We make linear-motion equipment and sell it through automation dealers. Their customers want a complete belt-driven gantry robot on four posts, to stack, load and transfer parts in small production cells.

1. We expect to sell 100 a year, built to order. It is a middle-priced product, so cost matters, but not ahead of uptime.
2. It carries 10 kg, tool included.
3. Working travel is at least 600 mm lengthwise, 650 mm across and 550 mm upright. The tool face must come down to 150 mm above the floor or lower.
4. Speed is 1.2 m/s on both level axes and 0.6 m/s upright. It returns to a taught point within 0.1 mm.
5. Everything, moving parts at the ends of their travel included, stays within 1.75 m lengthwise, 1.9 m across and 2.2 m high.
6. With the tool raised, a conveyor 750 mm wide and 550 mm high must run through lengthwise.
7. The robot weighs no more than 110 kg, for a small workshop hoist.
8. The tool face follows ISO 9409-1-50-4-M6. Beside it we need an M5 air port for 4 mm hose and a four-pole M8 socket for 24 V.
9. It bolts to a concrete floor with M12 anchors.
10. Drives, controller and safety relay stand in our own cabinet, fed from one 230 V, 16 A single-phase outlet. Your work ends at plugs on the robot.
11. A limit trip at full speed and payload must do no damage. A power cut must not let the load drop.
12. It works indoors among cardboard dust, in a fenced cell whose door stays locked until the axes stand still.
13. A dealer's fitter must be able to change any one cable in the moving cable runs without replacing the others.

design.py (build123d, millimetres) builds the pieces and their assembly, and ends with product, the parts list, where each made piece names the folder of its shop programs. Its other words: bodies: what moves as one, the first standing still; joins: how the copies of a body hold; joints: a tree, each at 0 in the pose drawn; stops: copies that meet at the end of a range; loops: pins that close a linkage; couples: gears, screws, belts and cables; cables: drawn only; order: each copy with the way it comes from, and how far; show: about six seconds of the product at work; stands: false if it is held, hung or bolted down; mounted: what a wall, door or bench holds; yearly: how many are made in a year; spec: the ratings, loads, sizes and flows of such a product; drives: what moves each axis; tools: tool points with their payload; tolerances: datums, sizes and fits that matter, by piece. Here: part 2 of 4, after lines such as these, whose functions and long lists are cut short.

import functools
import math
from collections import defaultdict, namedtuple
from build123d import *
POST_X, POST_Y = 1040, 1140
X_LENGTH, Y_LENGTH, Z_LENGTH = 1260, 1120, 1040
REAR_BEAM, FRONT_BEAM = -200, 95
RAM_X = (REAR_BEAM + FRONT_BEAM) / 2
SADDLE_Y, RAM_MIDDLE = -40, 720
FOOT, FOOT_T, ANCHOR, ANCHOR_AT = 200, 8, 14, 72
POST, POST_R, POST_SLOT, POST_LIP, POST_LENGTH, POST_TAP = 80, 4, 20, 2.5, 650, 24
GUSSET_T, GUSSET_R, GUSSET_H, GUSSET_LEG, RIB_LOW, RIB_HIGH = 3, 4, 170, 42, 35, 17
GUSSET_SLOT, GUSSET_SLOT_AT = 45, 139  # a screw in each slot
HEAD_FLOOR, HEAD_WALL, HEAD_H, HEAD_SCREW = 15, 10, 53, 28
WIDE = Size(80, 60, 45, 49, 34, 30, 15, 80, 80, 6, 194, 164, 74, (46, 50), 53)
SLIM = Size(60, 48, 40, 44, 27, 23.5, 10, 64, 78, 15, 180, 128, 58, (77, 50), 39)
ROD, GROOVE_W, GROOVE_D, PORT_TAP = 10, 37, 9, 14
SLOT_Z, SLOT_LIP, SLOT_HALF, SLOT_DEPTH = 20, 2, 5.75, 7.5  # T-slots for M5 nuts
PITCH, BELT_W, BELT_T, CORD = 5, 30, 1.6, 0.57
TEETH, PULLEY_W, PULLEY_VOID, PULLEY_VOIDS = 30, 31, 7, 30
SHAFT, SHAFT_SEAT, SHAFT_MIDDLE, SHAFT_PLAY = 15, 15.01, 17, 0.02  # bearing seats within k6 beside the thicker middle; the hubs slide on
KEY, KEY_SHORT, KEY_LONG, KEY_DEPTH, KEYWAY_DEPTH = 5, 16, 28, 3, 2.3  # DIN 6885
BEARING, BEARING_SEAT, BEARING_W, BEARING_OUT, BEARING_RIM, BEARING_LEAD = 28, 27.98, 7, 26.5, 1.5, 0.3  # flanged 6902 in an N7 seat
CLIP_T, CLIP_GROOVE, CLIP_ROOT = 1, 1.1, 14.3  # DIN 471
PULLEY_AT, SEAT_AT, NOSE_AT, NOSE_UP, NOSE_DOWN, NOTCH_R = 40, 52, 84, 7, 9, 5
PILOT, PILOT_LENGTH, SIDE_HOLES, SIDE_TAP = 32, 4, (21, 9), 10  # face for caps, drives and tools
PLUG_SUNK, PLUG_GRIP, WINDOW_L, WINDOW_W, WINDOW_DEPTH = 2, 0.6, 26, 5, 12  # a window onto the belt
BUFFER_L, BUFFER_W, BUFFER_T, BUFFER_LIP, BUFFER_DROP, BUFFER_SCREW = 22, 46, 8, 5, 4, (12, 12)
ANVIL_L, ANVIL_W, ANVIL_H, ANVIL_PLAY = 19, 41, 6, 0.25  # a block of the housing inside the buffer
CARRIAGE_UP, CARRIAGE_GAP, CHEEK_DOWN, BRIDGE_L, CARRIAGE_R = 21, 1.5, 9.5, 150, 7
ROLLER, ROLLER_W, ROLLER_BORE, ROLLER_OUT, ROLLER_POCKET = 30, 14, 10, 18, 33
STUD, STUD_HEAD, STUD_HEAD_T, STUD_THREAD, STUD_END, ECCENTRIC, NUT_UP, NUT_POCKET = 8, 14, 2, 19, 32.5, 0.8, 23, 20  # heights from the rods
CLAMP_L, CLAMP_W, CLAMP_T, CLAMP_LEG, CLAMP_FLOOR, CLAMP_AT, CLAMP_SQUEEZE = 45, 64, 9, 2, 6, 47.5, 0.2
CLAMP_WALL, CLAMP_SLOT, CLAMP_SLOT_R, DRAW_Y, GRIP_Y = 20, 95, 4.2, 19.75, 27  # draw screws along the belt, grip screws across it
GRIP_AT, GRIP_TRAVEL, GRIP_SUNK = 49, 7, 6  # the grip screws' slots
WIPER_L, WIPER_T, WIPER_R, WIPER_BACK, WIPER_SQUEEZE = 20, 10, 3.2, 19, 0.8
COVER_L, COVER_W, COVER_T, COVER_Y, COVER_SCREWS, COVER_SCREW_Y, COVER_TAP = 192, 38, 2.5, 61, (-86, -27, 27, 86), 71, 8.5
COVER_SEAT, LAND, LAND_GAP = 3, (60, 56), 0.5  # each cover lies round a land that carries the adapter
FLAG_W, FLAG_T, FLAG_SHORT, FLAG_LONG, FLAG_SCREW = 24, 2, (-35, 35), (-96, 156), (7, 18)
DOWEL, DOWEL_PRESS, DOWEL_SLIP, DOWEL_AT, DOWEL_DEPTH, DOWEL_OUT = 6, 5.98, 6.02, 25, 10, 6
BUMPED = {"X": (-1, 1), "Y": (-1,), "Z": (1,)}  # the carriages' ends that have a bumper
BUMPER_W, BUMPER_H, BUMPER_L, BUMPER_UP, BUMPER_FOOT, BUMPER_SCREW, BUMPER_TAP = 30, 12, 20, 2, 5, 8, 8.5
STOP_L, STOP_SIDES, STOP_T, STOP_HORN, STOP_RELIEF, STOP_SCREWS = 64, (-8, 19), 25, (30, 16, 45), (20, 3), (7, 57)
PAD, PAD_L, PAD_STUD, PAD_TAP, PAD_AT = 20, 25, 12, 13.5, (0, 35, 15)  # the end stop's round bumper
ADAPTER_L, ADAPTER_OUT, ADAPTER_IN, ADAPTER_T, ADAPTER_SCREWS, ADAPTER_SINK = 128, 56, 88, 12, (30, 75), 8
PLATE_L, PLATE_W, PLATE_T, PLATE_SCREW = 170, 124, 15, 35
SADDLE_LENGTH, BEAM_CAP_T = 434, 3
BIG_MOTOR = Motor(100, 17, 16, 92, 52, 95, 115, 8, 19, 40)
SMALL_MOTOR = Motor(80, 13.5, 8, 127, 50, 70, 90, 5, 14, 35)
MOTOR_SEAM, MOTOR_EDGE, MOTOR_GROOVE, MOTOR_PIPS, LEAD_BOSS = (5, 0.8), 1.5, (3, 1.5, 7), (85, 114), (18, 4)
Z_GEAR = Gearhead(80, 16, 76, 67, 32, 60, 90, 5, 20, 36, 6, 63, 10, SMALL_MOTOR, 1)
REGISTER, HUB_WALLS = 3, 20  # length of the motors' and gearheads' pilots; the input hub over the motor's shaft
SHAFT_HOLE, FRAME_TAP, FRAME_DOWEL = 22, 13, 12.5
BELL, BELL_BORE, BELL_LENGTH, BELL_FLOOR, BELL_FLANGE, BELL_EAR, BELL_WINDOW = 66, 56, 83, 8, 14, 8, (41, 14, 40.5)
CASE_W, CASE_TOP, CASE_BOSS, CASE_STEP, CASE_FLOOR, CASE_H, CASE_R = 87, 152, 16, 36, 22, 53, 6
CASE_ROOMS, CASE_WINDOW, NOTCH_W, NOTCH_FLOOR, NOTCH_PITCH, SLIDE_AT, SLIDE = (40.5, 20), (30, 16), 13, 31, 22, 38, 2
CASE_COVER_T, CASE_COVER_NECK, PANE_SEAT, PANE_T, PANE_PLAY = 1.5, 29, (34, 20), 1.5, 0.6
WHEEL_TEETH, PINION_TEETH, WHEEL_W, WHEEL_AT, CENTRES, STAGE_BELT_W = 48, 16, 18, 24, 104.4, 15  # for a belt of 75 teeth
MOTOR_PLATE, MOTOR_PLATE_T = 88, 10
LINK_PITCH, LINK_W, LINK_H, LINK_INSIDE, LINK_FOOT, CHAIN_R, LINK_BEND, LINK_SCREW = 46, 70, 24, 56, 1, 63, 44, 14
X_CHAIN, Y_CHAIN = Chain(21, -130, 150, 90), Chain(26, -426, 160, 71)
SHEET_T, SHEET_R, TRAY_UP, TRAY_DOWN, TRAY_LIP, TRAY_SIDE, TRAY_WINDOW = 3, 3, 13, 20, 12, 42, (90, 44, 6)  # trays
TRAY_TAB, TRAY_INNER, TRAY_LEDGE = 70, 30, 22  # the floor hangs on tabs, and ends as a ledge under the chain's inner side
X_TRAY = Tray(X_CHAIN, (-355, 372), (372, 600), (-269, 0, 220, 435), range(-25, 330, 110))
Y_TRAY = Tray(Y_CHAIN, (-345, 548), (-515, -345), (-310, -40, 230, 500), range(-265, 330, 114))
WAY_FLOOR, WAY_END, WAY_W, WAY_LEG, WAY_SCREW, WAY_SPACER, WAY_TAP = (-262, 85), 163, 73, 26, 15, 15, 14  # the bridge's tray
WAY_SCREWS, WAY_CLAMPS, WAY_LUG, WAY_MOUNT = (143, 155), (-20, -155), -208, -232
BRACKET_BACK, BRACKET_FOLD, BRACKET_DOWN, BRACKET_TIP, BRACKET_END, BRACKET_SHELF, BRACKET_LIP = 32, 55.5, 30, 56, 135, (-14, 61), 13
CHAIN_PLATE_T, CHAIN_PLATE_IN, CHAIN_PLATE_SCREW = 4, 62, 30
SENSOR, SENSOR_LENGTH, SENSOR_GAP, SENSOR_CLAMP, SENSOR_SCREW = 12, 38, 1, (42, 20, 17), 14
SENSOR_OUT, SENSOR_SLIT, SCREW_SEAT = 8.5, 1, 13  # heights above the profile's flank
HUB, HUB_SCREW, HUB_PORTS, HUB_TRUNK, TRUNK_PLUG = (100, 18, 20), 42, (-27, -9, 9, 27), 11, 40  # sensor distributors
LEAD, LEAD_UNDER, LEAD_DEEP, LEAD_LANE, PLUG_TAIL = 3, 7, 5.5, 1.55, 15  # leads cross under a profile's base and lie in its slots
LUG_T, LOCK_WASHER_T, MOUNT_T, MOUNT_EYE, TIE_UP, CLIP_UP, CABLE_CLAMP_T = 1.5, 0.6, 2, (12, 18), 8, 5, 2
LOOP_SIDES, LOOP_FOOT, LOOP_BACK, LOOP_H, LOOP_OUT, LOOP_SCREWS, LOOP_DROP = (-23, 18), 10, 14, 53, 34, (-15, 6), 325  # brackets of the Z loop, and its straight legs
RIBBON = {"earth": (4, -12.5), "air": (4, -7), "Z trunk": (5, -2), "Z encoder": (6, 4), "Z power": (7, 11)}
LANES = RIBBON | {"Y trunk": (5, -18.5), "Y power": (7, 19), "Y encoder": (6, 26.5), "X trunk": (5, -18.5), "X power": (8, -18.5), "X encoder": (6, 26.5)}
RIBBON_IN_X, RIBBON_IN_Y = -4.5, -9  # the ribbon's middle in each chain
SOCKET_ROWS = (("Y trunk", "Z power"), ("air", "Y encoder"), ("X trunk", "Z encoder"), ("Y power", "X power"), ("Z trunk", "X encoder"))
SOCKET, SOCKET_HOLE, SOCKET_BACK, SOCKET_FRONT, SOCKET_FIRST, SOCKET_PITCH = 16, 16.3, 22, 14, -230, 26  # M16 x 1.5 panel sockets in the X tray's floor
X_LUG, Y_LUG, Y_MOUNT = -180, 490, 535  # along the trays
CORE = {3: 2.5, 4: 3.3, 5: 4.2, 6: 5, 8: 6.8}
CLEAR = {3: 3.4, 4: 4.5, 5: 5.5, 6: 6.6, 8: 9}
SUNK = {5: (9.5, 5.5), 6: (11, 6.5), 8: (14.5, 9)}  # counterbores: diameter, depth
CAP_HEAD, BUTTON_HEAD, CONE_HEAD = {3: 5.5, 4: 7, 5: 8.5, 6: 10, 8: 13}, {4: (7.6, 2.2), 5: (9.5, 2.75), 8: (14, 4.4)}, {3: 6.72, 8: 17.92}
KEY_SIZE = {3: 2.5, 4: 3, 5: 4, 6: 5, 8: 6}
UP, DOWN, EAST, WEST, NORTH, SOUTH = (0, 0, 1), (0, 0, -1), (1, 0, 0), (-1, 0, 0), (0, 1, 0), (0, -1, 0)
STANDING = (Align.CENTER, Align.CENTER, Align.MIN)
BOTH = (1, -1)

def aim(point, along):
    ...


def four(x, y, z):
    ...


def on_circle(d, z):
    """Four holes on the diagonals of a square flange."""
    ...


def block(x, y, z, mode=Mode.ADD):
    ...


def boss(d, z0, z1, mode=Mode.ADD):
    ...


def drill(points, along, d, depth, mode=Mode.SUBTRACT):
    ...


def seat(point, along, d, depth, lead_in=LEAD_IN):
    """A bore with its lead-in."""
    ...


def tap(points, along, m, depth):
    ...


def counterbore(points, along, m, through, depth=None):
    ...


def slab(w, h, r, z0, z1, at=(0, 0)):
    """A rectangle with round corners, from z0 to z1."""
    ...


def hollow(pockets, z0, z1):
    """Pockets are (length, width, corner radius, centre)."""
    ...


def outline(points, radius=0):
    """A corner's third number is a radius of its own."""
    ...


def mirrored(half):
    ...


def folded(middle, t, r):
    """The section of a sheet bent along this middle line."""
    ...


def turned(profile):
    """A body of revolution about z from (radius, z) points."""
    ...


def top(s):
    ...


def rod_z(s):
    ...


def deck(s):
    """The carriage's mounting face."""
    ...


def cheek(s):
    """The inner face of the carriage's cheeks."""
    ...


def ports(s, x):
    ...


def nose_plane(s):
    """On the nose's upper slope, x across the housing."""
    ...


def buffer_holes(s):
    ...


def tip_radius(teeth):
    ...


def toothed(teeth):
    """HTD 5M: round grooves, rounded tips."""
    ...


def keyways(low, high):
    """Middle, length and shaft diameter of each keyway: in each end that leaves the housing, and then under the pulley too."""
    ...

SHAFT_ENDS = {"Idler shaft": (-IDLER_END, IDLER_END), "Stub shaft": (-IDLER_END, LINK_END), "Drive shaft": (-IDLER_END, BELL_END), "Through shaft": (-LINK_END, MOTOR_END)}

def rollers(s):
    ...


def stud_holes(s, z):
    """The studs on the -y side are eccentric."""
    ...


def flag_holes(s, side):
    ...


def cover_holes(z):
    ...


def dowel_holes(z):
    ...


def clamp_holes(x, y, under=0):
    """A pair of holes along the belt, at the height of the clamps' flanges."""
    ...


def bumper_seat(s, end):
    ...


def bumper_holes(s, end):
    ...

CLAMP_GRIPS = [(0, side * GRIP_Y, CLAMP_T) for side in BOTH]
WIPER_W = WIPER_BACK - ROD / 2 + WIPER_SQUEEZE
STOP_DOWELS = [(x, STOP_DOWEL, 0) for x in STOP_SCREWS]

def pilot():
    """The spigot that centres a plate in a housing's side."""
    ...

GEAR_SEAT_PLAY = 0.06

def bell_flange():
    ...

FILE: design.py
def make_bell():
    """Carries the Z gearhead; the windows reach the coupling's screws."""
    length, width, at = BELL_WINDOW
    with BuildPart() as bell:
        boss(BELL, 0, BELL_LENGTH)
        extrude(Plane.XY.offset(BELL_LENGTH) * bell_flange(), BELL_FLANGE, dir=DOWN)
        add(pilot())
        boss(SHAFT_HOLE, -PILOT_LENGTH, BELL_FLOOR, Mode.SUBTRACT)
        boss(BELL_BORE, BELL_FLOOR, BELL_LENGTH, Mode.SUBTRACT)
        seat((0, 0, BELL_LENGTH), DOWN, Z_GEAR.pilot, REGISTER + 1)
        drill(four(*SIDE_HOLES, 0), UP, CLEAR[5], BELL_FLOOR)
        drill(on_circle(Z_GEAR.circle, BELL_LENGTH), DOWN, CLEAR[5], BELL_FLANGE)
        with BuildSketch(Plane.XZ):
            with Locations((0, at)):
                SlotOverall(length + width, width, rotation=90)
        extrude(amount=-BELL / 2, both=True, mode=Mode.SUBTRACT)
    return bell.part


def wrapped(big, small):
    """The outline of a belt round two wheels, the small one CENTRES above the large."""
    lean = math.asin((big - small) / CENTRES)
    a, b = (big * math.cos(lean), big * math.sin(lean)), (small * math.cos(lean), CENTRES + small * math.sin(lean))
    with BuildSketch(mode=Mode.PRIVATE) as shape:
        with BuildLine():
            Line(a, b)
            ThreePointArc(b, (0, CENTRES + small), (-b[0], b[1]))
            Line((-b[0], b[1]), (-a[0], a[1]))
            ThreePointArc((-a[0], a[1]), (0, -big), a)
        make_face()
    return shape.sketch


CASE_NOTCHES = [CENTRES + k * NOTCH_PITCH for k in (1, 0, -1, -2)]
CASE_COVER_HOLES = [(CASE_W / 2 - 7, 7 - CASE_W / 2), (7 - CASE_W / 2, 7 - CASE_W / 2), (0, CENTRES + 34)]
PINION_HOLE, SLIDE_W, CASE_WINDOW_AT, CASE_WINDOW_DEPTH = 32, 6.2, WHEEL_AT + WHEEL_W / 2 + 2, 9


def slide_screws(z):
    return [(x, CENTRES + y, z) for x, y, _ in four(SLIDE_AT, NOTCH_PITCH, 0)]


def case_notches():
    return [(2 * NOTCH_W, NOTCH_W + 1, 5.5, (side * (SLIDE_AT + NOTCH_W / 2 + 1), y)) for side in BOTH for y in CASE_NOTCHES]


def make_reducer_case():
    """The Y belt stage's case: z outward along the pulley shaft, y up to the motor."""
    half = CASE_W / 2
    with BuildPart() as case:
        add(slab(CASE_W, CASE_TOP + half, CASE_R, 0, CASE_H, (0, (CASE_TOP - half) / 2)))
        block((-half, half), (CASE_STEP, CASE_TOP), (0, CASE_BOSS), Mode.SUBTRACT)
        add(pilot())
        extrude(Plane.XY.offset(CASE_FLOOR) * wrapped(*CASE_ROOMS), CASE_H, dir=UP, mode=Mode.SUBTRACT)
        boss(SHAFT_HOLE, -PILOT_LENGTH, CASE_FLOOR, Mode.SUBTRACT)
        counterbore(four(*SIDE_HOLES, CASE_FLOOR), DOWN, 5, CASE_FLOOR)
        with BuildSketch(Plane.XY.offset(CASE_BOSS)):
            with Locations((0, CENTRES)):
                SlotCenterToCenter(2 * SLIDE, PINION_HOLE, rotation=90)
            with Locations(*slide_screws(0)):
                SlotCenterToCenter(2 * SLIDE, SLIDE_W, rotation=90)
        extrude(amount=NOTCH_FLOOR - CASE_BOSS, mode=Mode.SUBTRACT)
        hollow(case_notches(), NOTCH_FLOOR, CASE_H)
        for size, depth in ((PANE_SEAT, PANE_T), (CASE_WINDOW, CASE_WINDOW_DEPTH)):
            with BuildSketch(Plane.YZ.offset(half)):
                with Locations((0, CASE_WINDOW_AT)):
                    SlotOverall(*size)
            extrude(amount=-depth, mode=Mode.SUBTRACT)
        tap([(x, y, CASE_H) for x, y in CASE_COVER_HOLES], DOWN, 4, 9)
        tap([CASE_WAY_HOLE], EAST, 5, WAY_TAP)
    return case.part


def pane_outline():
    with BuildSketch(mode=Mode.PRIVATE) as shape:
        SlotOverall(*[size - PANE_PLAY for size in PANE_SEAT])
    return shape.sketch


def make_window_pane():
    """Shows the belt and keeps fingers from it."""
    with BuildPart() as pane:
        extrude(pane_outline(), PANE_T, dir=UP)
    return pane.part


def case_cover_outline():
    half = CASE_W / 2 - 0.5
    return outline(mirrored([(half, -half), (half, CASE_STEP), (CASE_COVER_NECK, CASE_STEP + 18), (CASE_COVER_NECK, CASE_TOP - 4)]), CASE_R)


def make_reducer_cover():
    with BuildPart() as cover:
        extrude(case_cover_outline(), CASE_COVER_T, dir=UP)
        drill([(x, y, 0) for x, y in CASE_COVER_HOLES], UP, CLEAR[4], CASE_COVER_T)
    return cover.part


def make_motor_plate():
    """Slides on the case to tension the belt."""
    with BuildPart() as plate:
        add(slab(MOTOR_PLATE, MOTOR_PLATE, 4, 0, MOTOR_PLATE_T))
        seat((0, 0, 0), UP, SMALL_MOTOR.pilot, MOTOR_PLATE_T)
        drill(on_circle(SMALL_MOTOR.circle, 0) + four(SLIDE_AT, NOTCH_PITCH, 0), UP, 5, MOTOR_PLATE_T)
    return plate.part


KEY_TOP = SHAFT / 2 - KEY_DEPTH + KEY
KEYWAY_TO, WHEEL_THREAD_TO = SHAFT / 2 + KEYWAY_DEPTH, 20


def make_wheel():
    with BuildPart() as wheel:
        extrude(toothed(WHEEL_TEETH), WHEEL_W / 2, both=True)
        for side in BOTH:
            seat((0, 0, side * WHEEL_W / 2), (0, 0, -side), SHAFT, WHEEL_W)
        block((0, KEYWAY_TO), (-KEY / 2, KEY / 2), (-WHEEL_W, WHEEL_W), Mode.SUBTRACT)
        drill([(SHAFT / 2, 0, 0)], EAST, 4, WHEEL_THREAD_TO)
        drill([(WHEEL_THREAD_TO, 0, 0)], EAST, CLEAR[4], tip_radius(WHEEL_TEETH))
    return wheel.part


# ================================================================ cable chains
SOCKETS = {kind: (SOCKET_FIRST - row * SOCKET_PITCH, X_CHAIN.out + RIBBON_IN_X + LANES[kind][1], TRAY_UP) for row, kinds in enumerate(SOCKET_ROWS) for kind in kinds}


def tray_holes(chain):
    """The floor's holes by diameter: for the chain's fixed link, earth terminal, cable mount and sockets. The Y tray runs against its chain."""
    x = chain.start + LINK_PITCH / 2
    if chain is Y_CHAIN:
        return {CLEAR[4]: [(-x, chain.out + side * LINK_SCREW, TRAY_UP) for side in BOTH], CLEAR[5]: [(at, chain.out - RIBBON_IN_Y, TRAY_UP) for at in (Y_LUG, Y_MOUNT)]}
    return {CLEAR[4]: [(x, chain.out + side * LINK_SCREW, TRAY_UP) for side in BOTH], CLEAR[5]: [(X_LUG, chain.out + RIBBON_IN_X, TRAY_UP)], SOCKET_HOLE: list(SOCKETS.values())}


def tray_line(chain):
    m = SHEET_T / 2
    return [(m, -TRAY_DOWN), (m, TRAY_UP - m), (chain.out + TRAY_SIDE, TRAY_UP - m), (chain.out + TRAY_SIDE, TRAY_UP + TRAY_LIP)]


def tray(t):
    """y outward from the profile's flank, z up from its slot."""
    line, out = tray_line(t.chain), t.chain.out
    inner = (TRAY_INNER, TRAY_UP - SHEET_T / 2)
    with BuildPart() as sheet:
        extrude(Plane.YZ.offset(t.floor[0]) * folded([inner, *line[2:]], SHEET_T, SHEET_R), t.floor[1] - t.floor[0], dir=EAST)
        block(t.ledge, (TRAY_INNER, out - LINK_W / 2 + TRAY_LEDGE), (TRAY_UP - SHEET_T, TRAY_UP))
        for x in t.tabs:
            extrude(Plane.YZ.offset(x) * folded([*line[:2], inner], SHEET_T, SHEET_R), TRAY_TAB / 2, both=True)
        drill([(x, 0, 0) for x in t.tabs], NORTH, CLEAR[5], SHEET_T)
        for d, points in tray_holes(t.chain).items():
            drill(points, DOWN, d, SHEET_T)
        hollow([(*TRAY_WINDOW, (x, out)) for x in t.windows], 0, TRAY_UP)
    return sheet.part


def make_x_tray():
    return tray(X_TRAY)


def make_y_tray():
    return tray(Y_TRAY)


X_RAIL_Z = FOOT_T + POST_LENGTH + HEAD_FLOOR
Y_RAIL_Z = X_RAIL_Z + deck(WIDE) + ADAPTER_T
SADDLE_Z = Y_RAIL_Z + deck(SLIM) + PLATE_T + POST / 2
CHAIN_FOOT = LINK_H / 2 + LINK_FOOT
X_CHAIN_AT = Pos(0, (POST_Y + WIDE.base) / 2 + X_CHAIN.out, X_RAIL_Z + SLOT_Z + TRAY_UP + CHAIN_FOOT)
Y_CHAIN_AT = Pos(REAR_BEAM - SLIM.base / 2 - Y_CHAIN.out, 0, Y_RAIL_Z + SLOT_Z + TRAY_UP + CHAIN_FOOT) * Rot(0, 0, -90)
BRACKET_AT = Vector(FRONT_BEAM + SLIM.housing_w / 2, Y_LENGTH / 2 + PULLEY_AT, Y_RAIL_Z + SLIM.axis)
SHELF_Z = X_CHAIN_AT.position.Z + 2 * CHAIN_R + CHAIN_FOOT - BRACKET_AT.Z
SHELF_HOLES = [(X_CHAIN.end - LINK_PITCH / 2 - BRACKET_AT.X, X_CHAIN_AT.position.Y + side * LINK_SCREW - BRACKET_AT.Y, SHELF_Z) for side in BOTH]
WEB_HOLES = [(0, y, z) for y, z, _ in four(*SIDE_HOLES, 0)]
WEB_TOP, LIP_START = SHELF_Z - SHEET_R - SHEET_T, BRACKET_FOLD + 16
GUSSET_IN = SHEET_T + SHEET_R + 2
WAY_AT = Vector(0, BRACKET_AT.Y + BRACKET_FOLD + SHEET_T, X_CHAIN_AT.position.Z + 2 * CHAIN_R + 2 - LINK_H / 2)
WAY_MIDDLE, WAY_UP = X_CHAIN_AT.position.Y - WAY_AT.Y, WAY_AT.Z - WAY_SCREW - BRACKET_AT.Z
WAY_CASE = REAR_BEAM - SLIM.housing_w / 2 - CASE_FLOOR / 2
WAY_LEG_HOLES = [(x, 0, -WAY_SCREW) for x in (WAY_CASE, *WAY_SCREWS)]
WAY_HOLES = {CLEAR[4]: [(x, WAY_MIDDLE + side * LINK_SCREW, 0) for x in WAY_CLAMPS for side in BOTH], CLEAR[5]: [(x, WAY_MIDDLE + RIBBON_IN_X, 0) for x in (WAY_LUG, WAY_MOUNT)]}
BRACKET_WAY_HOLES = [(x - BRACKET_AT.X, BRACKET_FOLD, WAY_UP) for x in WAY_SCREWS]
CASE_WAY_HOLE = (-CASE_W / 2, WAY_UP, CASE_FLOOR / 2)


def make_bridge_tray():
    """Carries the cables from the X chain to the Y motor and the Y chain; its leg is screwed to the chain bracket and the reducer case."""
    m, (start, end) = SHEET_T / 2, WAY_FLOOR
    with BuildPart() as sheet:
        extrude(Plane.YZ.offset(start) * folded([(m, -WAY_LEG), (m, -m), (WAY_W, -m)], SHEET_T, SHEET_R), end - start, dir=EAST)
        block((end, WAY_END), (0, SHEET_T), (-WAY_LEG, -SHEET_T - SHEET_R - 1))
        drill(WAY_LEG_HOLES, NORTH, CLEAR[5], SHEET_T)
        for d, points in WAY_HOLES.items():
            drill(points, DOWN, d, SHEET_T)
    return sheet.part


LOOP_HOLES, LOOP_MOUNT = [(x, 0, SHEET_T) for x in LOOP_SCREWS], (0, -LOOP_BACK, LOOP_OUT)


def make_loop_bracket():
    """Stands on a slot along x and carries a cable mount."""
    m, (start, end) = SHEET_T / 2, LOOP_SIDES
    with BuildPart() as bracket:
        extrude(Plane.YZ.offset(start) * folded([(LOOP_FOOT, m), (-LOOP_BACK - m, m), (-LOOP_BACK - m, LOOP_H)], SHEET_T, SHEET_R), end - start, dir=EAST)
        drill(LOOP_HOLES, DOWN, CLEAR[5], SHEET_T)
        drill([LOOP_MOUNT], SOUTH, CLEAR[5], SHEET_T)
    return bracket.part


def bracket_corner():
    return [(GUSSET_IN, -BRACKET_DOWN), (GUSSET_IN + 8, -BRACKET_DOWN), (BRACKET_TIP, WEB_TOP - 8), (BRACKET_TIP, WEB_TOP), (GUSSET_IN, WEB_TOP)]


def make_chain_bracket():
    """Tows the X chain: a web on the Y housing, a gusset folded out of it, and a shelf with two lips."""
    m, left, right = SHEET_T / 2, *BRACKET_SHELF
    y, z = BRACKET_FOLD + m, SHELF_Z + m
    with BuildPart() as bracket:
        extrude(Plane.XY.offset(-BRACKET_DOWN) * folded([(m, -BRACKET_BACK), (m, y), (GUSSET_IN, y)], SHEET_T, SHEET_R), WEB_TOP + BRACKET_DOWN, dir=UP)
        extrude(Plane.XZ.offset(-BRACKET_FOLD) * outline(bracket_corner()), SHEET_T, dir=NORTH)
        extrude(Plane.YZ.offset(GUSSET_IN) * folded([(y, WEB_TOP), (y, z), (LIP_START, z)], SHEET_T, SHEET_R), BRACKET_TIP - GUSSET_IN, dir=EAST)
        extrude(Plane.XZ.offset(-LIP_START) * folded([(left, z + BRACKET_LIP), (left, z), (right, z), (right, z + BRACKET_LIP)], SHEET_T, SHEET_R), BRACKET_END - LIP_START, dir=NORTH)
        drill(WEB_HOLES, EAST, CLEAR[5], SHEET_T)
        drill(SHELF_HOLES, UP, CLEAR[4], SHEET_T)
        drill(BRACKET_WAY_HOLES, NORTH, CLEAR[5], SHEET_T)
    return bracket.part


CHAIN_PLATE_AT = Vector(RAM_X - SADDLE_LENGTH / 2, SADDLE_Y, SADDLE_Z + POST / 2)
CHAIN_PLATE_MIDDLE = Y_CHAIN_AT.position.X - CHAIN_PLATE_AT.X
CHAIN_PLATE_HOLES = [(CHAIN_PLATE_MIDDLE + side * LINK_SCREW, LINK_PITCH / 2 - Y_CHAIN.end - SADDLE_Y, 0) for side in BOTH]
CHAIN_PLATE_SCREWS = [(CHAIN_PLATE_SCREW, side * POST_SLOT, CHAIN_PLATE_T) for side in BOTH]


def chain_plate_outline():
    left, right, tip = CHAIN_PLATE_MIDDLE - LINK_W / 2, CHAIN_PLATE_MIDDLE + LINK_W / 2, 3 - Y_CHAIN.end - SADDLE_Y
    return outline([(left, tip), (right, tip), (right, -POST / 2), (CHAIN_PLATE_IN, -POST / 2), (CHAIN_PLATE_IN, POST / 2), (left, POST / 2)], 3)


def make_chain_plate():
    """Tows the Y chain from the saddle beam's end."""
    with BuildPart() as plate:
        extrude(chain_plate_outline(), CHAIN_PLATE_T, dir=UP)
        drill(CHAIN_PLATE_HOLES, UP, CLEAR[4], CHAIN_PLATE_T)
        drill(CHAIN_PLATE_SCREWS, DOWN, CLEAR[8], CHAIN_PLATE_T)
    return plate.part


def chain_pose(chain, end):
    """Place and heading of each link when the moving pin stands at end: two straight runs and a half circle."""
    def path(s):
        angle = min(max(s / CHAIN_R, 0), math.pi)
        return CHAIN_R * math.sin(angle) + min(s, 0) - max(s - math.pi * CHAIN_R, 0), CHAIN_R * (1 - math.cos(angle))

    def pins(bend):
        s = [chain.start - bend]
        for _ in range(chain.links - 1):
            step = LINK_PITCH
            for _ in range(6):
                step += LINK_PITCH - math.dist(path(s[-1]), path(s[-1] + step))
            s.append(s[-1] + step)
        return [(bend + u, z) for u, z in map(path, s)]

    bend = end
    for _ in range(12):
        bend += (end - pins(bend)[-1][0]) / 2
    points = pins(bend)
    headings = [math.degrees(math.atan2(abs(b[1] - a[1]), b[0] - a[0])) for a, b in zip(points, points[1:])]
    return points, headings + [180]


def chain_bends(chain, end):
    """The bend at each link's front pin."""
    headings = chain_pose(chain, end)[1]
    return [b - a for a, b in zip(headings, headings[1:])]


# ================================================================ bought parts
def make_screw(standard, m, length):
    with BuildPart() as screw:
        tip = [(0, -length), (m / 2 - 0.5, -length), (m / 2, 0.5 - length)]
        if standard == "ISO4762":
            r, height = CAP_HEAD[m] / 2, m
            add(turned(tip + [(m / 2, 0), (r, 0), (r, m - 0.5), (r - 0.5, m), (0, m)]))
        elif standard == "ISO7380":
            r, height = BUTTON_HEAD[m][0] / 2, BUTTON_HEAD[m][1]
            add(turned(tip + [(m / 2, 0), (r, 0), (r, 0.15 * height), (0.8 * r, 0.62 * height), (0.45 * r, height), (0, height)]))
        elif standard == "ISO10642":
            r, height = CONE_HEAD[m] / 2, 0
            add(turned(tip + [(m / 2, m / 2 - r), (r, 0), (0, 0)]))
        else:
            height = 0
            add(turned(tip + [(m / 2, 0), (0, 0)]))
        with BuildSketch(Plane.XY.offset(height)):
            RegularPolygon((KEY_SIZE[m] if standard == "ISO4762" else 0.55 * m) / 2, 6, major_radius=False)
        extrude(amount=-0.4 * m, mode=Mode.SUBTRACT)
    return screw.part


def make_nut(m, across, height):
    with BuildPart() as nut:
        with BuildSketch():
            RegularPolygon(across / 2, 6, major_radius=False)
            Circle(m / 2, mode=Mode.SUBTRACT)
        extrude(amount=height)
    return nut.part


def make_slot_nut(m, length, width, height):
    """z = 0 bears on the slot's lips; x runs along the slot."""
    with BuildPart() as nut:
        block((-length / 2, length / 2), (-width / 2, width / 2), (-height, 0))
        drill([(0, 0, 0)], DOWN, m, height)
    return nut.part


def make_ring(outer, inner, z0, z1):
    with BuildPart() as ring:
        boss(outer, z0, z1)
        boss(inner, z0, z1, Mode.SUBTRACT)
    return ring.part


def make_bearing_outer():
    with BuildPart() as ring:
        boss(BEARING, -BEARING_W, 0)
        boss(BEARING + 2.3, -BEARING_RIM, 0)
        boss(21, -BEARING_W, 0, Mode.SUBTRACT)
        boss(22.1, -5.55, -1.45, Mode.SUBTRACT)
    return ring.part


def make_bearing_inner():
    with BuildPart() as ring:
        boss(20, -BEARING_W, 0)
        boss(22, -5.5, -1.5)
        boss(SHAFT, -BEARING_W, 0, Mode.SUBTRACT)
    return ring.part


def make_roller_outer():
    with BuildPart() as ring:
        boss(ROLLER, 1 - ROLLER_W / 2, ROLLER_W / 2 - 1)
        Torus(ROLLER_OUT, ROD / 2, mode=Mode.SUBTRACT)
        boss(16.1, -ROLLER_W, ROLLER_W, Mode.SUBTRACT)
        boss(19.1, -4.05, 4.05, Mode.SUBTRACT)
    return ring.part


def make_roller_inner():
    with BuildPart() as ring:
        boss(16, -ROLLER_W / 2, ROLLER_W / 2)
        boss(19, -4, 4)
        boss(ROLLER_BORE, -ROLLER_W, ROLLER_W, Mode.SUBTRACT)
    return ring.part


def make_circlip():
    with BuildPart() as clip:
        boss(18.7, 0, CLIP_T)
        boss(CLIP_ROOT, 0, CLIP_T, Mode.SUBTRACT)
        block((0, SHAFT), (-1, 1), (0, CLIP_T), Mode.SUBTRACT)
    return clip.part


def make_key(length):
    with BuildPart() as key:
        with BuildSketch(Plane.XZ.offset(KEY_DEPTH - SHAFT / 2)):
            SlotOverall(length, KEY, rotation=90)
        extrude(amount=-KEY)
    return key.part


def make_belt(length):
    with BuildPart() as belt:
        with BuildSketch(Plane.XZ):
            SlotCenterToCenter(length + 2 * PULLEY_AT, 2 * (tip_radius(TEETH) + BELT_T))
            SlotCenterToCenter(length + 2 * PULLEY_AT, 2 * tip_radius(TEETH), mode=Mode.SUBTRACT)
        extrude(amount=BELT_W / 2, both=True)
    return belt.part


def make_stage_belt():
    big, small = tip_radius(WHEEL_TEETH), tip_radius(PINION_TEETH)
    with BuildPart() as belt:
        extrude(wrapped(big + BELT_T, small + BELT_T), STAGE_BELT_W / 2, both=True)
        extrude(wrapped(big, small), STAGE_BELT_W, both=True, mode=Mode.SUBTRACT)
    return belt.part


PINION_SCREWS = {NORTH: Vector(0, SMALL_MOTOR.shaft / 2 - 1, -WHEEL_W / 2 - 5), EAST: Vector(SMALL_MOTOR.shaft / 2, 0, -WHEEL_W / 2 - 5)}


def make_pinion():
    """Flanged 16-tooth pulley; one of its two set screws bears on the motor shaft's flat."""
    half, bore = WHEEL_W / 2 - 0.5, SMALL_MOTOR.shaft
    with BuildPart() as pinion:
        extrude(toothed(PINION_TEETH), half, both=True)
        for side in BOTH:
            boss(30, side * half, side * (half + 1))
        boss(26, -half - 10, -half)
        boss(bore, -WHEEL_W - 2, WHEEL_W, Mode.SUBTRACT)
        for out, tip in PINION_SCREWS.items():
            drill([tip - out], out, 5, bore)
    return pinion.part


def make_coupling(c):
    """Jaw coupling with slit hubs and M6 clamp screws; the keyed hub for the pulley shaft is at z = 0."""
    hub, r = c.length / 2 - 2, c.d / 2
    with BuildPart() as coupling:
        boss(c.d, 0, c.length)
        chamfer(coupling.edges().filter_by(GeomType.CIRCLE), 1)
        for z in (c.length / 2 - 9, c.length / 2 + 7):
            add(make_ring(c.d + 1, c.d - 3, z, z + 2), mode=Mode.SUBTRACT)
        with Locations((0, 0, c.length / 2)):
            with PolarLocations(r, 6):
                Box(3, 5, 16, mode=Mode.SUBTRACT)
        for z, way, bore, key in ((0, 1, SHAFT, KEY), (c.length, -1, c.bore, c.key)):
            boss(bore, z, z + way * hub, Mode.SUBTRACT)
            block((-0.75, 0.75), (-r, 0), (z, z + way * (hub - 9)), Mode.SUBTRACT)
            if key:
                block((-key / 2, key / 2), (0, bore / 2 + key / 2 - 0.2), (z, z + way * hub), Mode.SUBTRACT)
            y = -(r + bore / 2) / 2
            drill([(5, y, z + way * 9)], EAST, SUNK[6][0], r)
            drill([(-3, y, z + way * 9)], EAST, 6, 9, Mode.ADD)
            drill([(5, y, z + way * 9)], EAST, CAP_HEAD[6], 6, Mode.ADD)
    return coupling.part


def motor_section(m):
    with BuildSketch(mode=Mode.PRIVATE) as section:
        Rectangle(m.size, m.size)
        with Locations(*four(m.size / 2, m.size / 2, 0)):
            RectangleRounded(2 * m.relief, 2 * m.relief, 3, mode=Mode.SUBTRACT)
        chamfer([v for v in section.vertices() if max(abs(v.X), abs(v.Y)) > m.size / 2 - 1], MOTOR_EDGE)
    return section.sketch


def make_motor_flange(m):
    """Motors: z = 0 is the flange's face, the shaft points to +z and the leads to -y."""
    with BuildPart() as flange:
        add(slab(m.size, m.size, 4, -m.flange, 0))
        boss(m.pilot - GEAR_SEAT_PLAY, 0, REGISTER)
        boss(m.shaft + 0.06, -m.flange, REGISTER, Mode.SUBTRACT)
        drill(on_circle(m.circle, 0), DOWN, CLEAR[m.screw], m.flange)
    return flange.part


def make_motor_frame(m):
    """A sunken seam parts it from the cover; the large frame has a rib beside each corner, the small one two bosses."""
    (seam, sunk), (width, depth, rib) = MOTOR_SEAM, MOTOR_GROOVE
    edge = m.size / 2 - m.relief
    with BuildPart() as frame:
        extrude(Plane.XY.offset(-m.flange) * motor_section(m), m.frame - seam, dir=DOWN)
        extrude(Plane.XY.offset(-m.flange - m.frame) * motor_section(m._replace(size=m.size - 2 * sunk)), seam, dir=UP)
        if m is BIG_MOTOR:
            with Locations(*four(edge - rib, m.size / 2, -m.flange - m.frame), *four(m.size / 2, edge - rib, -m.flange - m.frame)):
                Box(width, 2 * depth, m.frame, align=STANDING, mode=Mode.SUBTRACT)
        else:
            drill([(6 - edge, -m.size / 2, -z) for z in MOTOR_PIPS], SOUTH, 8, 6, Mode.ADD)
        boss(0.85 * m.size, -m.flange - 12, 12 - m.flange - m.frame, Mode.SUBTRACT)
        boss(0.45 * m.size, -m.flange, -m.flange - m.frame, Mode.SUBTRACT)
    return frame.part


def make_motor_cover(m):
    start = -m.flange - m.frame
    with BuildPart() as cover:
        extrude(Plane.XY.offset(start) * motor_section(m), m.cover, dir=DOWN)
        chamfer(cover.edges().group_by(Axis.Z)[0], 1.5)
        boss(0.85 * m.size, start, start - m.cover + 4, Mode.SUBTRACT)
    return cover.part


def make_motor_rotor(m):
    back = -m.flange - m.frame
    with BuildPart() as rotor:
        boss(m.shaft, back - m.cover + 10, m.shaft_l)
        boss(m.shaft + 5, back + 10.1, -m.flange - 10.1)
        boss(0.45 * m.size - 1, back + 20, -m.flange - 20)
        block((-m.shaft, m.shaft), (m.shaft / 2 - 1, m.shaft), (REGISTER + 3, m.shaft_l), Mode.SUBTRACT)
    return rotor.part


def motor_insides(m):
    back, room, bore = -m.flange - m.frame, 0.85 * m.size, m.shaft + 0.06
    return {"stator": make_ring(room, 0.45 * m.size, back + 15, -m.flange - 15), "bearing": make_ring(0.45 * m.size, bore, 0, 10),
            "brake": make_ring(room, bore, back - 24, back), "encoder": make_ring(0.6 * m.size, bore, back - m.cover + 4, back - m.cover + 22)}


POWER_PLUG, SIGNAL_PLUG = (24, 22, 60), (18, 16, 30)


def make_lead(length, plug, d):
    """A short lead along +z with its keyed plug."""
    w, h, long = plug
    with BuildPart() as lead:
        add(slab(LEAD_BOSS[0], LEAD_BOSS[0], 2, 0, LEAD_BOSS[1]))
        boss(d + 6, 0, 8)
        boss(d, 0, length)
        for start, end in ((0, 0.2), (0.3, 0.5)):
            add(slab(w, h, 3, length + start * long, length + end * long))
        add(slab(w - 5, h - 5, 2, length, length + long))
        block((-2, 2), (0, h / 2), (length + long / 2, length + 0.8 * long))
    return lead.part


def gear_train(g):
    """Where the carrier's disc and the planets lie, and the sun's and planets' diameters."""
    sun = g.ring / (g.ratio - 1)
    back = -g.flange - g.barrel_l
    return back + 32, back + 24, back + 8, sun, (g.ring - sun) / 2


def make_gearhead_flange(g):
    """Gearheads: z = 0 is the output flange's face, the shaft points to +z."""
    with BuildPart() as flange:
        add(slab(g.size, g.size, g.size / 12, -g.flange, 0))
        boss(g.pilot - GEAR_SEAT_PLAY, 0, REGISTER)
        boss(g.shaft + 0.06, -g.flange, REGISTER, Mode.SUBTRACT)
        drill(on_circle(g.circle, 0), DOWN, g.screw, g.flange)
    return flange.part


def make_gearhead_barrel(g):
    with BuildPart() as barrel:
        boss(g.barrel, -g.flange - g.barrel_l, -g.flange)
        boss(g.pilot - 14, -g.flange - g.barrel_l, -g.flange, Mode.SUBTRACT)
        boss(g.ring, -g.flange - g.barrel_l, gear_train(g)[0] + 1, Mode.SUBTRACT)
    return barrel.part


def gear_length(g):
    return g.flange + g.barrel_l + g.adapter


def hub_screw(g):
    # The seat of the screw that clamps the motor's shaft; a key reaches it through the adapter
    return 2.5 * g.access, -g.motor.shaft / 2 - 4.2, 12 - gear_length(g)


def make_gearhead_adapter(g):
    m, back = g.motor, -gear_length(g)
    with BuildPart() as adapter:
        add(slab(g.size, g.size, g.size / 12, back, back + g.adapter))
        boss(m.pilot, back, back + REGISTER + 1, Mode.SUBTRACT)
        boss(m.shaft + HUB_WALLS + 0.06, back, back + g.adapter, Mode.SUBTRACT)
        drill(on_circle(m.circle, back), UP, m.screw, 20)
        drill([hub_screw(g)], (g.access, 0, 0), 8, g.size)
    return adapter.part

def make_gearhead_carrier(g):
    front, disc, back, sun, planet = gear_train(g)
    with BuildPart() as carrier:
        boss(g.shaft, disc, g.shaft_l)
        boss(g.shaft + 6, front + 13.1, -g.flange - 12.1)
        boss(g.ring - 4, disc, front)
        block((-g.key / 2, g.key / 2), (0, g.shaft / 2 + g.key / 2 - 0.5), (g.shaft_l - 20, g.shaft_l - 2))
        with Locations((0, 0, back)):
            with PolarLocations((sun + planet) / 2, 3):
                Cylinder(5, disc - back, align=STANDING)
    return carrier.part


def make_gearhead_sun(g):
    """The sun, on a slit hub that clamps the motor's shaft."""
    _, disc, back, sun, _ = gear_train(g)
    m, face = g.motor, -gear_length(g)
    with BuildPart() as pinion:
        boss(m.shaft + HUB_WALLS, face + REGISTER + 2, face + g.adapter + 7.5)
        boss(sun, back - 1, disc - 1)
        boss(m.shaft, face, face + m.shaft_l + 0.2, Mode.SUBTRACT)
        block((-0.75, 0.75), (-m.size, 0), (face, face + 20), Mode.SUBTRACT)
        x, y, z = hub_screw(g)
        drill([(x, y, z)], (g.access, 0, 0), CAP_HEAD[4] + 0.4, m.size)
        drill([(x, y, z)], (-g.access, 0, 0), CLEAR[4], abs(x))
        drill([(0, y, z)], (-g.access, 0, 0), 4, m.size)
    return pinion.part


def make_chain_link(end=False):
    """x from its rear pin to its front pin; the closed side, outside in the bend, is at -z."""
    r, side, inside = LINK_H / 2, LINK_W / 2, LINK_INSIDE / 2
    lap, wall = r + 0.5, (side + inside) / 2
    with BuildPart() as link:
        block((0.5, LINK_PITCH - 0.5), (-inside, inside), (-r, 2 - r))
        if end:
            block((lap, LINK_PITCH - lap), (-side, side), (-r - LINK_FOOT, -r))
            drill([(LINK_PITCH / 2, i * LINK_SCREW, -CHAIN_FOOT) for i in BOTH], UP, CLEAR[4], r)
        else:
            block((7, LINK_PITCH - 7), (-inside, inside - 0.3), (r - 2, r))  # the bar hinges at -y and snaps open at +y
        for i in BOTH:
            block((lap, LINK_PITCH - lap), (i * inside, i * side), (-r, r))
            block((0, lap), (i * (wall + 0.15), i * side), (-r, r))
            block((LINK_PITCH - lap, LINK_PITCH), (i * (inside + 0.3), i * (wall - 0.15)), (-r, r))
            drill([(0, i * side, 0)], (0, -i, 0), LINK_H, side - wall - 0.15, Mode.ADD)
            drill([(0, i * side, 0)], (0, -i, 0), 8.3, side - wall)
            drill([(LINK_PITCH, i * (inside + 0.3), 0)], (0, i, 0), LINK_H, wall - inside - 0.45, Mode.ADD)
            drill([(LINK_PITCH, i * (inside + 0.3), 0)], (0, i, 0), 8, side - inside - 0.8, Mode.ADD)
    return link.part


def make_cable_clamp():
    """Takes the pull at a chain's end; it lies under the end link's two screws."""
    half, middle = LINK_INSIDE / 2 - 0.5, LINK_H / 2 - 2
    with BuildPart() as clamp:
        block((-17, 6), (-half, half), (0, CABLE_CLAMP_T))
        block((-17, -10), (-half, half), (0, middle + 7))
        block((-17, -10), (1.5 - half, half - 1.5), (middle - 3.6, middle + 3.6), Mode.SUBTRACT)
        block((-17, -10), (0, half + 1), (middle + 3.2, middle + 3.6), Mode.SUBTRACT)  # the strap opens at this end
        drill([(0, side * LINK_SCREW, 0) for side in BOTH], UP, CLEAR[4], CABLE_CLAMP_T)
    return clamp.part


def make_beam_cap():
    with BuildPart() as cap:
        add(slab(POST, POST, POST_R, 0, BEAM_CAP_T))
        with Locations(*four(POST_SLOT, POST / 2, 0), *four(POST / 2, POST_SLOT, 0)):
            Box(10, 10, BEAM_CAP_T, align=STANDING, mode=Mode.SUBTRACT)
        drill(four(POST_SLOT, POST_SLOT, 0), DOWN, CORE[8] + 0.08, 10, Mode.ADD)
    return cap.part


def make_hole_plug():
    with BuildPart() as plug:
        boss(NUT_POCKET + 3, 0, 1)
        boss(NUT_POCKET + 0.08, -8, 0)
        boss(NUT_POCKET - 3, -8, 0, Mode.SUBTRACT)
    return plug.part


def make_bumper():
    """x outward from the carriage; steel washers are moulded in under the screws' heads."""
    holes = [(BUMPER_L, side * BUMPER_SCREW, 0) for side in BOTH]
    with BuildPart() as bumper:
        block((0, BUMPER_L), (-BUMPER_W / 2, BUMPER_W / 2), (-BUMPER_H / 2, BUMPER_H / 2))
        fillet(bumper.edges().filter_by(Axis.X), 1.5)
        drill(holes, WEST, CLEAR[3], BUMPER_L)
        drill(holes, WEST, CAP_HEAD[3] + 0.5, BUMPER_L - BUMPER_FOOT)
    return bumper.part


def make_stop_bumper():
    with BuildPart() as bumper:
        boss(PAD, 0, PAD_L)
        chamfer(bumper.edges().group_by(Axis.Z)[-1], 1)
        boss(6, -PAD_STUD, 0)
    return bumper.part


def make_earth_lug():
    """Its toothed foot bites through the anodised skin; the wire is crimped in its barrel and runs on along x."""
    d, lane = RIBBON["earth"]
    with BuildPart() as lug:
        block((-6, 6), (-6, -lane), (0, LUG_T))
        block((-6, 6), (-lane - LUG_T / 2, LUG_T / 2 - lane), (0, TIE_UP))
        drill([(-6, -lane, TIE_UP)], EAST, d + 2.5, 12, Mode.ADD)
        drill([(-6, -lane, TIE_UP)], EAST, d + 0.1, 12)
        drill([(0, 0, 0)], UP, CLEAR[5], LUG_T)
    return lug.part


def make_sensor():
    with BuildPart() as sensor:
        boss(SENSOR - 0.06, 4 - SENSOR_LENGTH, 0)
        boss(SENSOR - 3, -SENSOR_LENGTH, 0)
    return sensor.part


HUB_SOCKETS = [(x, HUB[1] / 2, SENSOR_OUT) for x in HUB_PORTS]
PLUG_HIGH = SLOT_Z - HUB[1] / 2 + LEAD_UNDER


def make_distributor():
    """Four keyed M8 sockets on its +y side, and a keyed M12 connector for the trunk on its +x end."""
    length, width, height = HUB
    with BuildPart() as hub:
        add(slab(length, width, 2, 0, height))
        counterbore([(i * HUB_SCREW, 0, height) for i in BOTH], DOWN, 5, height, height - SCREW_SEAT)
        drill(HUB_SOCKETS, SOUTH, 8, 7)
        drill([(x + dx, y, z + dz) for x, y, z in HUB_SOCKETS for dx, dz in ((-1.7, 0), (1.7, 0), (0, 1.7))], SOUTH, 1, 11)
        drill([(length / 2, 0, HUB_TRUNK)], EAST, 12, 10, Mode.ADD)
        drill([(length / 2 + 2, 0, HUB_TRUNK)], EAST, 8.3, 8)
        block((length / 2, length / 2 + 9), (-0.7, 0.7), (HUB_TRUNK + 3.2, HUB_TRUNK + 4.5))
    return hub.part


def make_sensor_plug():
    """z = 0 is the socket's face; the lead leaves along +x."""
    with BuildPart() as plug:
        boss(8, -6, 0)
        boss(10, 0, 8)
        boss(9, 8, PLUG_HIGH + 4.5)
        drill([(0, 0, PLUG_HIGH)], EAST, 7, PLUG_TAIL, Mode.ADD)
    return plug.part


def make_trunk_plug():
    """z = 0 is the distributor's end."""
    with BuildPart() as plug:
        add(turned([(6, 2), (7.5, 2), (7.5, 14), (6.5, 14), (6.5, 30), (4, TRUNK_PLUG), (0, TRUNK_PLUG), (0, 10), (6, 10)]))
    return plug.part


def make_socket(d, across, front, back, bore, contacts):
    """A panel fitting: its collar lies on z = 0, its thread and mouth point to -z, and its cable or hose leaves along +z."""
    with BuildPart() as socket:
        with BuildSketch():
            RegularPolygon(across / 2, 6, major_radius=False)
        extrude(amount=4)
        boss(d, -front, 0)
        boss(0.8 * across, 0, back)
        boss(bore, -front, -4 if contacts else back, Mode.SUBTRACT)
        if contacts:
            block((-0.7, 0.7), (bore / 2 - 0.9, bore / 2 + 0.5), (1 - front, 0))
            with Locations((0, 0, 2 - front)):
                with PolarLocations(bore / 4, contacts, 45):
                    Cylinder(0.4, front, align=STANDING)
    return socket.part


def make_cable_mount():
    """A foot with a clamping eye for the ribbon of cables, which runs along x."""
    with BuildPart() as mount:
        block((-8, MOUNT_EYE[1]), (-17, 17), (0, MOUNT_T))
        block(MOUNT_EYE, (-17, 17), (0, TIE_UP + 6))
        block(MOUNT_EYE, (-15, 15), (TIE_UP - 3.6, TIE_UP + 3.6), Mode.SUBTRACT)
        block(MOUNT_EYE, (0, 18), (TIE_UP + 3.2, TIE_UP + 3.6), Mode.SUBTRACT)  # the strap opens at this end
        drill([(0, 0, 0)], UP, CLEAR[5], MOUNT_T)
    return mount.part


def make_cable_clip():
    with BuildPart() as clip:
        add(slab(14, 14, 2, 0, 1))
        drill([(-3, 0, CLIP_UP)], EAST, 9.4, 6, Mode.ADD)
        drill([(-3, 0, CLIP_UP)], EAST, 7.2, 6)
        block((-3, 3), (-1.5, 1.5), (CLIP_UP, CLIP_UP + 5), Mode.SUBTRACT)  # the cable snaps in and out here
    return clip.part


def make_slot_clip():
    """Snaps into a slot's mouth, which lies at z = 0, and keeps the leads in."""
    section = mirrored([(4.5, -0.8), (4.5, 0), (3.1, 0), (3.1, SLOT_LIP), (3.7, SLOT_LIP), (3, 3.2), (2.4, 3.2), (2.4, 0)])
    with BuildPart() as clip:
        extrude(Plane.YZ * outline(section), 10, both=True)
    return clip.part


# ================================================================ where each copy stands
places, bodies = defaultdict(list), defaultdict(list, frame=[])
joins, joints, loops, couples, drives = [], [], [], [], []


def point(at, p):
    return [round(v, 4) for v in (at * Pos(*p)).position]


def way(at, d):
    return [round(v, 6) for v in (at * Pos(*d)).position - at.position]


def put(piece, at, body):
    places[piece].append(at)
    bodies[body].append(name := f"{piece}-{len(places[piece])}")
    return name


def step(copies, at=Location(), side=UP, travel=20):
    return {"put": [copies] if isinstance(copies, str) else list(copies), "from": way(at, side), "travel": travel}


def group(name, steps, at=Location(), side=UP, travel=20):
    return [{"group": name, "steps": steps}, step(f"@{name}", at, side, travel)]


def screws(piece, at, points, head, body, travel=40):
    """Screws whose heads point to head."""
    return step([put(piece, at * aim(p, head), body) for p in points], at, head, travel)


def hinge(name, on, at, axis=UP, **more):
    joints.append({"name": name, "type": "hinge", "on": on, "moves": name, "at": point(at, (0, 0, 0)), "axis": way(at, axis), **more})


def flank(s, x, side):
    """On a module's flank at its slot: z outward, x along the profile."""
    return Plane(origin=(x, side * s.base / 2, SLOT_Z), x_dir=EAST, z_dir=(0, side, 0)).location


def axle(s, side):
    """On a housing's pulley axis: z to that side, x toward the nose."""
    return Plane(origin=(PULLEY_AT, 0, s.axis), x_dir=EAST, z_dir=(0, side, 0)).location


def add_post(n, at, turn):
    post_at, corner = at * Pos(0, 0, FOOT_T), at * Pos(0, 0, FOOT_T) * Rot(0, 0, turn)
    foot, gusset = put("Foot", at, "frame"), put("Gusset", corner, "frame")
    joins.append([gusset, foot, "weld"])
    faces = [corner * Plane(origin=Vector(out) * POST / 2 + (0, 0, GUSSET_SLOT_AT), x_dir=UP, z_dir=out).location for out in (EAST, NORTH)]
    head_at = post_at * Pos(0, 0, POST_LENGTH)
    return group(f"post {n}", [
        {"put": [foot]}, step(gusset), step(put("Post", post_at, "frame"), travel=GUSSET_H + 10),
        screws("Countersunk screw M8x25", at, four(POST_SLOT, POST_SLOT, 0), DOWN, "frame"),
        step([put("Slot nut M8", face * Pos(0, side * POST_SLOT, -POST_LIP), "frame") for face in faces for side in BOTH], travel=POST_LENGTH),
        *[screws("Button screw M8x16", face, [(0, side * POST_SLOT, GUSSET_T) for side in BOTH], UP, "frame") for face in faces],
        step(put("Post head", head_at, "frame")),
        screws("Screw M8x25", head_at, four(POST_SLOT, POST_SLOT, HEAD_FLOOR - SUNK[8][1]), UP, "frame", 80)])


def add_flag(piece, s, at, side, body, turned_over=False):
    here = at * Rot(0, 0, 90 - 90 * side) * Pos(0, cheek(s) + FLAG_W / 2, rod_z(s) - CHEEK_DOWN) * (Rot(0, 180, 0) if turned_over else Pos(0, 0, -FLAG_T))
    return [step(put(piece, here, body), at, DOWN), screws("Button screw M4x8", at * Pos(0, 0, -FLAG_T), flag_holes(s, side), DOWN, body)]


def add_dowels(holder, at, points, out, body):
    """Dowels pressed into a face that looks toward out."""
    dowels = [put("Dowel", at * aim(p, out) * Pos(0, 0, -DOWEL_DEPTH), body) for p in points]
    joins.extend([dowel, holder, "press"] for dowel in dowels)
    return step(dowels, at, out)


def bonded(screw, at, points, head, body):
    """Screws or nuts with captive toothed washers, which bite through the coating."""
    return [screws("Toothed washer", at, points, head, body, 15), screws(screw, at * Pos(Vector(head) * LOCK_WASHER_T), points, head, body, 15)]


def add_fitting(piece, at, body, screw, on_sheet=False):
    """A cable mount or an earth terminal on one screw, which goes into a slot nut or through sheet into a nut."""
    steps, under = [step(put(piece, at, body), at)], [(0, 0, -SHEET_T)]
    if piece == "Earth lug":
        return steps + bonded(screw, at, [(0, 0, LUG_T)], UP, body) + (bonded("Nut M5", at, under, DOWN, body) if on_sheet else [])
    return steps + [screws(screw, at, [(0, 0, MOUNT_T)], UP, body)] + ([screws("Nut M5", at, under, DOWN, body, 15)] if on_sheet else [])


def add_loop_bracket(at, body, screw, eye):
    bracket, foot_screws = put("Loop bracket", at, body), screws(screw, at, LOOP_HOLES, UP, body)
    mount = add_fitting("Cable mount", at * Plane(origin=LOOP_MOUNT, x_dir=eye, z_dir=NORTH).location, body, "Button screw M5x10", True)
    if eye == UP:  # the eye covers the foot's screws
        return [step(bracket, at), foot_screws, *mount]
    return [*group(bracket.lower(), [{"put": [bracket]}, *mount], at), foot_screws]


def add_distributor(module, hub):
    body = module["body"]
    here = module["hub"] = module["at"] * flank(module["size"], *hub) * Rot(0, 0, 90 - 90 * hub[1])
    return [step(put("Distributor", here, body), here), screws("Screw M5x20", here, [(i * HUB_SCREW, 0, SCREW_SEAT) for i in BOTH], UP, body),
            step([put("Sensor plug", here * Plane(origin=p, x_dir=DOWN, z_dir=NORTH).location, body) for p in HUB_SOCKETS[:3]], here, NORTH),
            screws("Trunk plug", here, [(HUB[0] / 2, 0, HUB_TRUNK)], EAST, body, 12)]


def add_carriage(name, s, at, body, axis, rods, flags):
    """Returns the carriage's name and the steps that build it."""
    block_name = put("Wide carriage" if s is WIDE else "Slim carriage", at, body)
    steps, studs = [{"put": [block_name]}], []
    for k, centre in enumerate(rollers(s)):
        here, turning = at * Pos(*centre), f"{name} roller {k + 1}"
        inner, outer = put("Roller inner ring", here, body), put("Roller", here, turning)
        hinge(turning, body, here)
        couples.append({"follows": turning, "drive": axis, "between": [outer, rods[math.copysign(1, centre[1])]], "friction": True})
        steps.append(step([inner, outer], at, DOWN))
        studs.append(put("Eccentric stud" if centre[1] < 0 else "Plain stud", here, body))
    wipers = [put("Wiper", at * Pos(0, side * (s.rod_y + WIPER_BACK - WIPER_W / 2), rod_z(s) - WIPER_T / 2), body) for side in BOTH]
    joins.extend([wiper, block_name, "glue"] for wiper in wipers)
    steps += [step(studs, at, DOWN, 50), step([put("Nut M8", at * Pos(*p), body) for p in stud_holes(s, rod_z(s) + NUT_UP)], at), step(wipers, at, DOWN),
              add_dowels(block_name, at, dowel_holes(deck(s)), UP, body)]
    for side, piece in flags.items():
        steps += add_flag(piece, s, at, side, body)
    if s is WIDE:
        open_holes = [(x, y, z) for x, y, z in cover_holes(deck(s) - COVER_SEAT + COVER_T) if abs(x) > ADAPTER_L / 2 or y * at.position.Y > 0]  # no screw lies under the adapter
        steps += [step([put("Roller cover", at * Rot(0, 0, turn) * Pos(0, COVER_Y, deck(s) - COVER_SEAT), body) for turn in (0, 180)], at),
                  screws("Countersunk screw M3x8", at, open_holes, UP, body)]
    return block_name, steps


def add_belt_clamps(s, at, body):
    """Returns the steps that slide a carriage's two clamps in, and those that draw them and pull them up."""
    slid, drawn = [], []
    for turn in (0, 180):
        here = at * Rot(0, 0, turn) * Pos(CLAMP_AT, 0, top(s) + CARRIAGE_GAP)
        slid.append({"put": [put("Belt clamp", here, body)], "path": [way(here, (s.carriage_l / 2 - 20, 0, 0)), way(here, (0, 0, 35))]})
        drawn += [screws("Screw M5x65", here, clamp_holes(CLAMP_L / 2, DRAW_Y), EAST, body, 75),
                  screws("Screw M5x12", here, [(x, y, CARRIAGE_UP - CARRIAGE_GAP - GRIP_SUNK) for x, y, _ in CLAMP_GRIPS], UP, body)]
    return slid, drawn


def add_housing(s, at, body, turning, shaft_piece, out, capped):
    """out: the side on which the shaft's longer end leaves. Returns the copies that others need, and the steps."""
    case, centre = put("Wide housing" if s is WIDE else "Slim housing", at, body), at * axle(s, out)
    pulley, spindle = put("Pulley", centre * Rot(0, 0, 90), turning), put(shaft_piece, centre, turning)
    keys = [put("Key" if length == KEY_SHORT else "Long key", centre * Pos(0, (d - SHAFT) / 2, z), turning) for z, length, d in keyways(*SHAFT_ENDS[shaft_piece])]
    steps = [{"put": [case]}, step(pulley, at, WEST, 70)]
    steps += group(spindle.lower(), [{"put": [spindle]}, step(keys[0], centre, NORTH)], centre, UP, 110) if keys else [step(spindle, centre, UP, 110)]
    steps.append(screws("Set screw M5x10", centre, [((SHAFT_PLAY - SHAFT_MIDDLE) / 2 - 10, 0, 0)], WEST, turning))
    # Both bearings are pressed while the housing is open on both sides: a sleeve bears on both rings, and the shaft's far end stands on an anvil
    faces = {side: at * axle(s, side) for side in BOTH}
    for face in faces.values():
        outer, inner = put("Bearing outer ring", face * Pos(0, 0, BEARING_OUT), body), put("Bearing inner ring", face * Pos(0, 0, BEARING_OUT), turning)
        joins.extend([[outer, case, "press"], [inner, spindle, "press"]])
        steps.append(step([outer, inner], face, UP, 70))
    for side, face in faces.items():
        steps.append(step(put("Circlip", face * Pos(0, 0, BEARING_OUT), turning), face, UP, 60))
        if side in capped:
            cap = put("Green cap" if s is WIDE else "Blue cap", face * Pos(0, 0, s.housing_w / 2), body)
            joins.append([cap, case, "press"])
            steps.append(step(cap, face))
    if keys:
        steps.append(step(keys[1:], centre, NORTH))
    plug = put("Inspection plug", at * nose_plane(s).location * Pos(0, 0, -PLUG_SUNK), body)
    joins.append([plug, case, "press"])
    buffer = put("Buffer", at * Pos(0, 0, s.housing_h), body)
    steps += [step(plug, at * nose_plane(s).location), step(buffer, at),
              screws("Countersunk screw M3x8", at * Pos(0, 0, BUFFER_T - ANVIL_H), buffer_holes(s), UP, body)]
    return {"at": at, "housing": case, "pulley": pulley, "shaft": spindle, "buffer": buffer, "axle": centre}, steps


def add_module(name, axis, s, length, at, body, riders, carriages, shaft_piece, out, caps, nuts, sensors=(), hub=None, clips=(), stop=None, idler_caps=BOTH):
    """One belt module, its drive end at -x. carriages: {x: flags}; nuts: places of slot nuts; sensors, hub, clips and stop: (x, side)."""
    rail = put(f"{axis} profile", at, body)
    rods = {side: put(f"{axis} rod", at * Pos(0, side * s.rod_y, rod_z(s)) * Rot(0, 90, 0), body) for side in BOTH}
    joins.extend([rod, rail, "crimp"] for rod in rods.values())
    nuts = [*nuts, *[flank(s, x + i * SENSOR_SCREW, side) for x, side in sensors for i in BOTH]]
    if hub:
        nuts += [flank(s, hub[0] + i * HUB_SCREW, hub[1]) for i in BOTH]
    if stop:
        stop_at = at * flank(s, *stop) * Rot(0, 0, 90 + 90 * stop[1])
        nuts += [flank(s, stop[0] - stop[1] * x, stop[1]) for x in STOP_SCREWS]
    steps = [{"put": [rail]}, *[step(rod, at, (0, side, 0)) for side, rod in rods.items()], step([put("Slot nut M5", at * nut * Pos(0, 0, -SLOT_LIP), body) for nut in nuts], at, EAST, length + 10)]
    module = {"at": at, "size": s, "body": body, "carriages": []}
    for k, (x, flags) in enumerate(carriages.items()):
        block_name, made = add_carriage(f"{name} carriage {k + 1}", s, at * Pos(x, 0, 0), riders, axis, rods, flags)
        module["carriages"].append(block_name)
        steps += group(f"{name} carriage {k + 1}", made, at, EAST, length / 2 - x + s.carriage_l)
    for end, turn, turning, piece, side, capped in (("drive", 180, f"{axis} shaft", shaft_piece, -out, [-c for c in caps]), ("idler", 0, f"{name} idler", "Idler shaft", 1, idler_caps)):
        here = at * Rot(0, 0, turn) * Pos(length / 2, 0, 0)
        module[end], made = add_housing(s, here, body, turning, piece, side, capped)
        steps += [*group(f"{name} {end} end", made, here, EAST), screws("Screw M5x65", here, ports(s, SEAT_AT), EAST, body, 100)]
    module["belt"] = put(f"{axis} belt", at * Pos(0, 0, s.axis), body)
    clamps = [add_belt_clamps(s, at * Pos(x, 0, 0), riders) for x in carriages]
    steps += [*[move for slid, _ in clamps for move in slid], {"put": [module["belt"]], "in_place": "threaded"}, *[move for _, drawn in clamps for move in drawn]]
    for end in BUMPED[axis]:
        here = at * Pos((max if end > 0 else min)(carriages), 0, 0)
        module["bumper", end] = put("Bumper", here * Pos(bumper_seat(s, end)) * Rot(0, 0, 90 - 90 * end), riders)
        steps += [step(module["bumper", end], at, (end, 0, 0)), screws("Screw M3x12", here * Pos(end * BUMPER_FOOT, 0, 0), bumper_holes(s, end), (end, 0, 0), riders)]
    if stop:
        end_stop, module["stop"] = put("End stop", stop_at, body), put("Stop bumper", stop_at * aim(PAD_AT, WEST), body)
        steps += [*group(f"{name} stop", [{"put": [end_stop]}, add_dowels(end_stop, stop_at, STOP_DOWELS, DOWN, body), step(module["stop"], stop_at, WEST)], stop_at),
                  screws("Screw M5x20", stop_at, [(x, 0, SCREW_SEAT) for x in STOP_SCREWS], UP, body)]
    if clips:
        steps.append(step([put("Slot clip", at * Pos(x, side * s.slot_y, 0), body) for x, side in clips], at, DOWN))
        joins.extend([clip, rail, "snap"] for clip in steps[-1]["put"])
    hinge(f"{name} idler", body, module["idler"]["axle"])
    couples.append({"follows": f"{name} idler", "drive": f"{axis} shaft", "between": [module["idler"]["pulley"], module["drive"]["pulley"]], "belt": module["belt"]})
    for x, side in sensors:
        face = at * Pos(x, side * (s.base / 2 + SENSOR_OUT), rod_z(s) - CHEEK_DOWN - FLAG_T - SENSOR_GAP)
        here = at * flank(s, x, side)
        sensor, clamp = put("Sensor", face, body), put("Sensor clamp", here, body)
        joins.append([clamp, sensor, "clamp"])
        steps += [*group(sensor.lower(), [{"put": [clamp]}, step(sensor, at, UP, SENSOR_LENGTH)], here),
                  screws("Screw M5x20", here, [(i * SENSOR_SCREW, 0, SCREW_SEAT) for i in BOTH], UP, body)]
    module["steps"] = steps
    return module
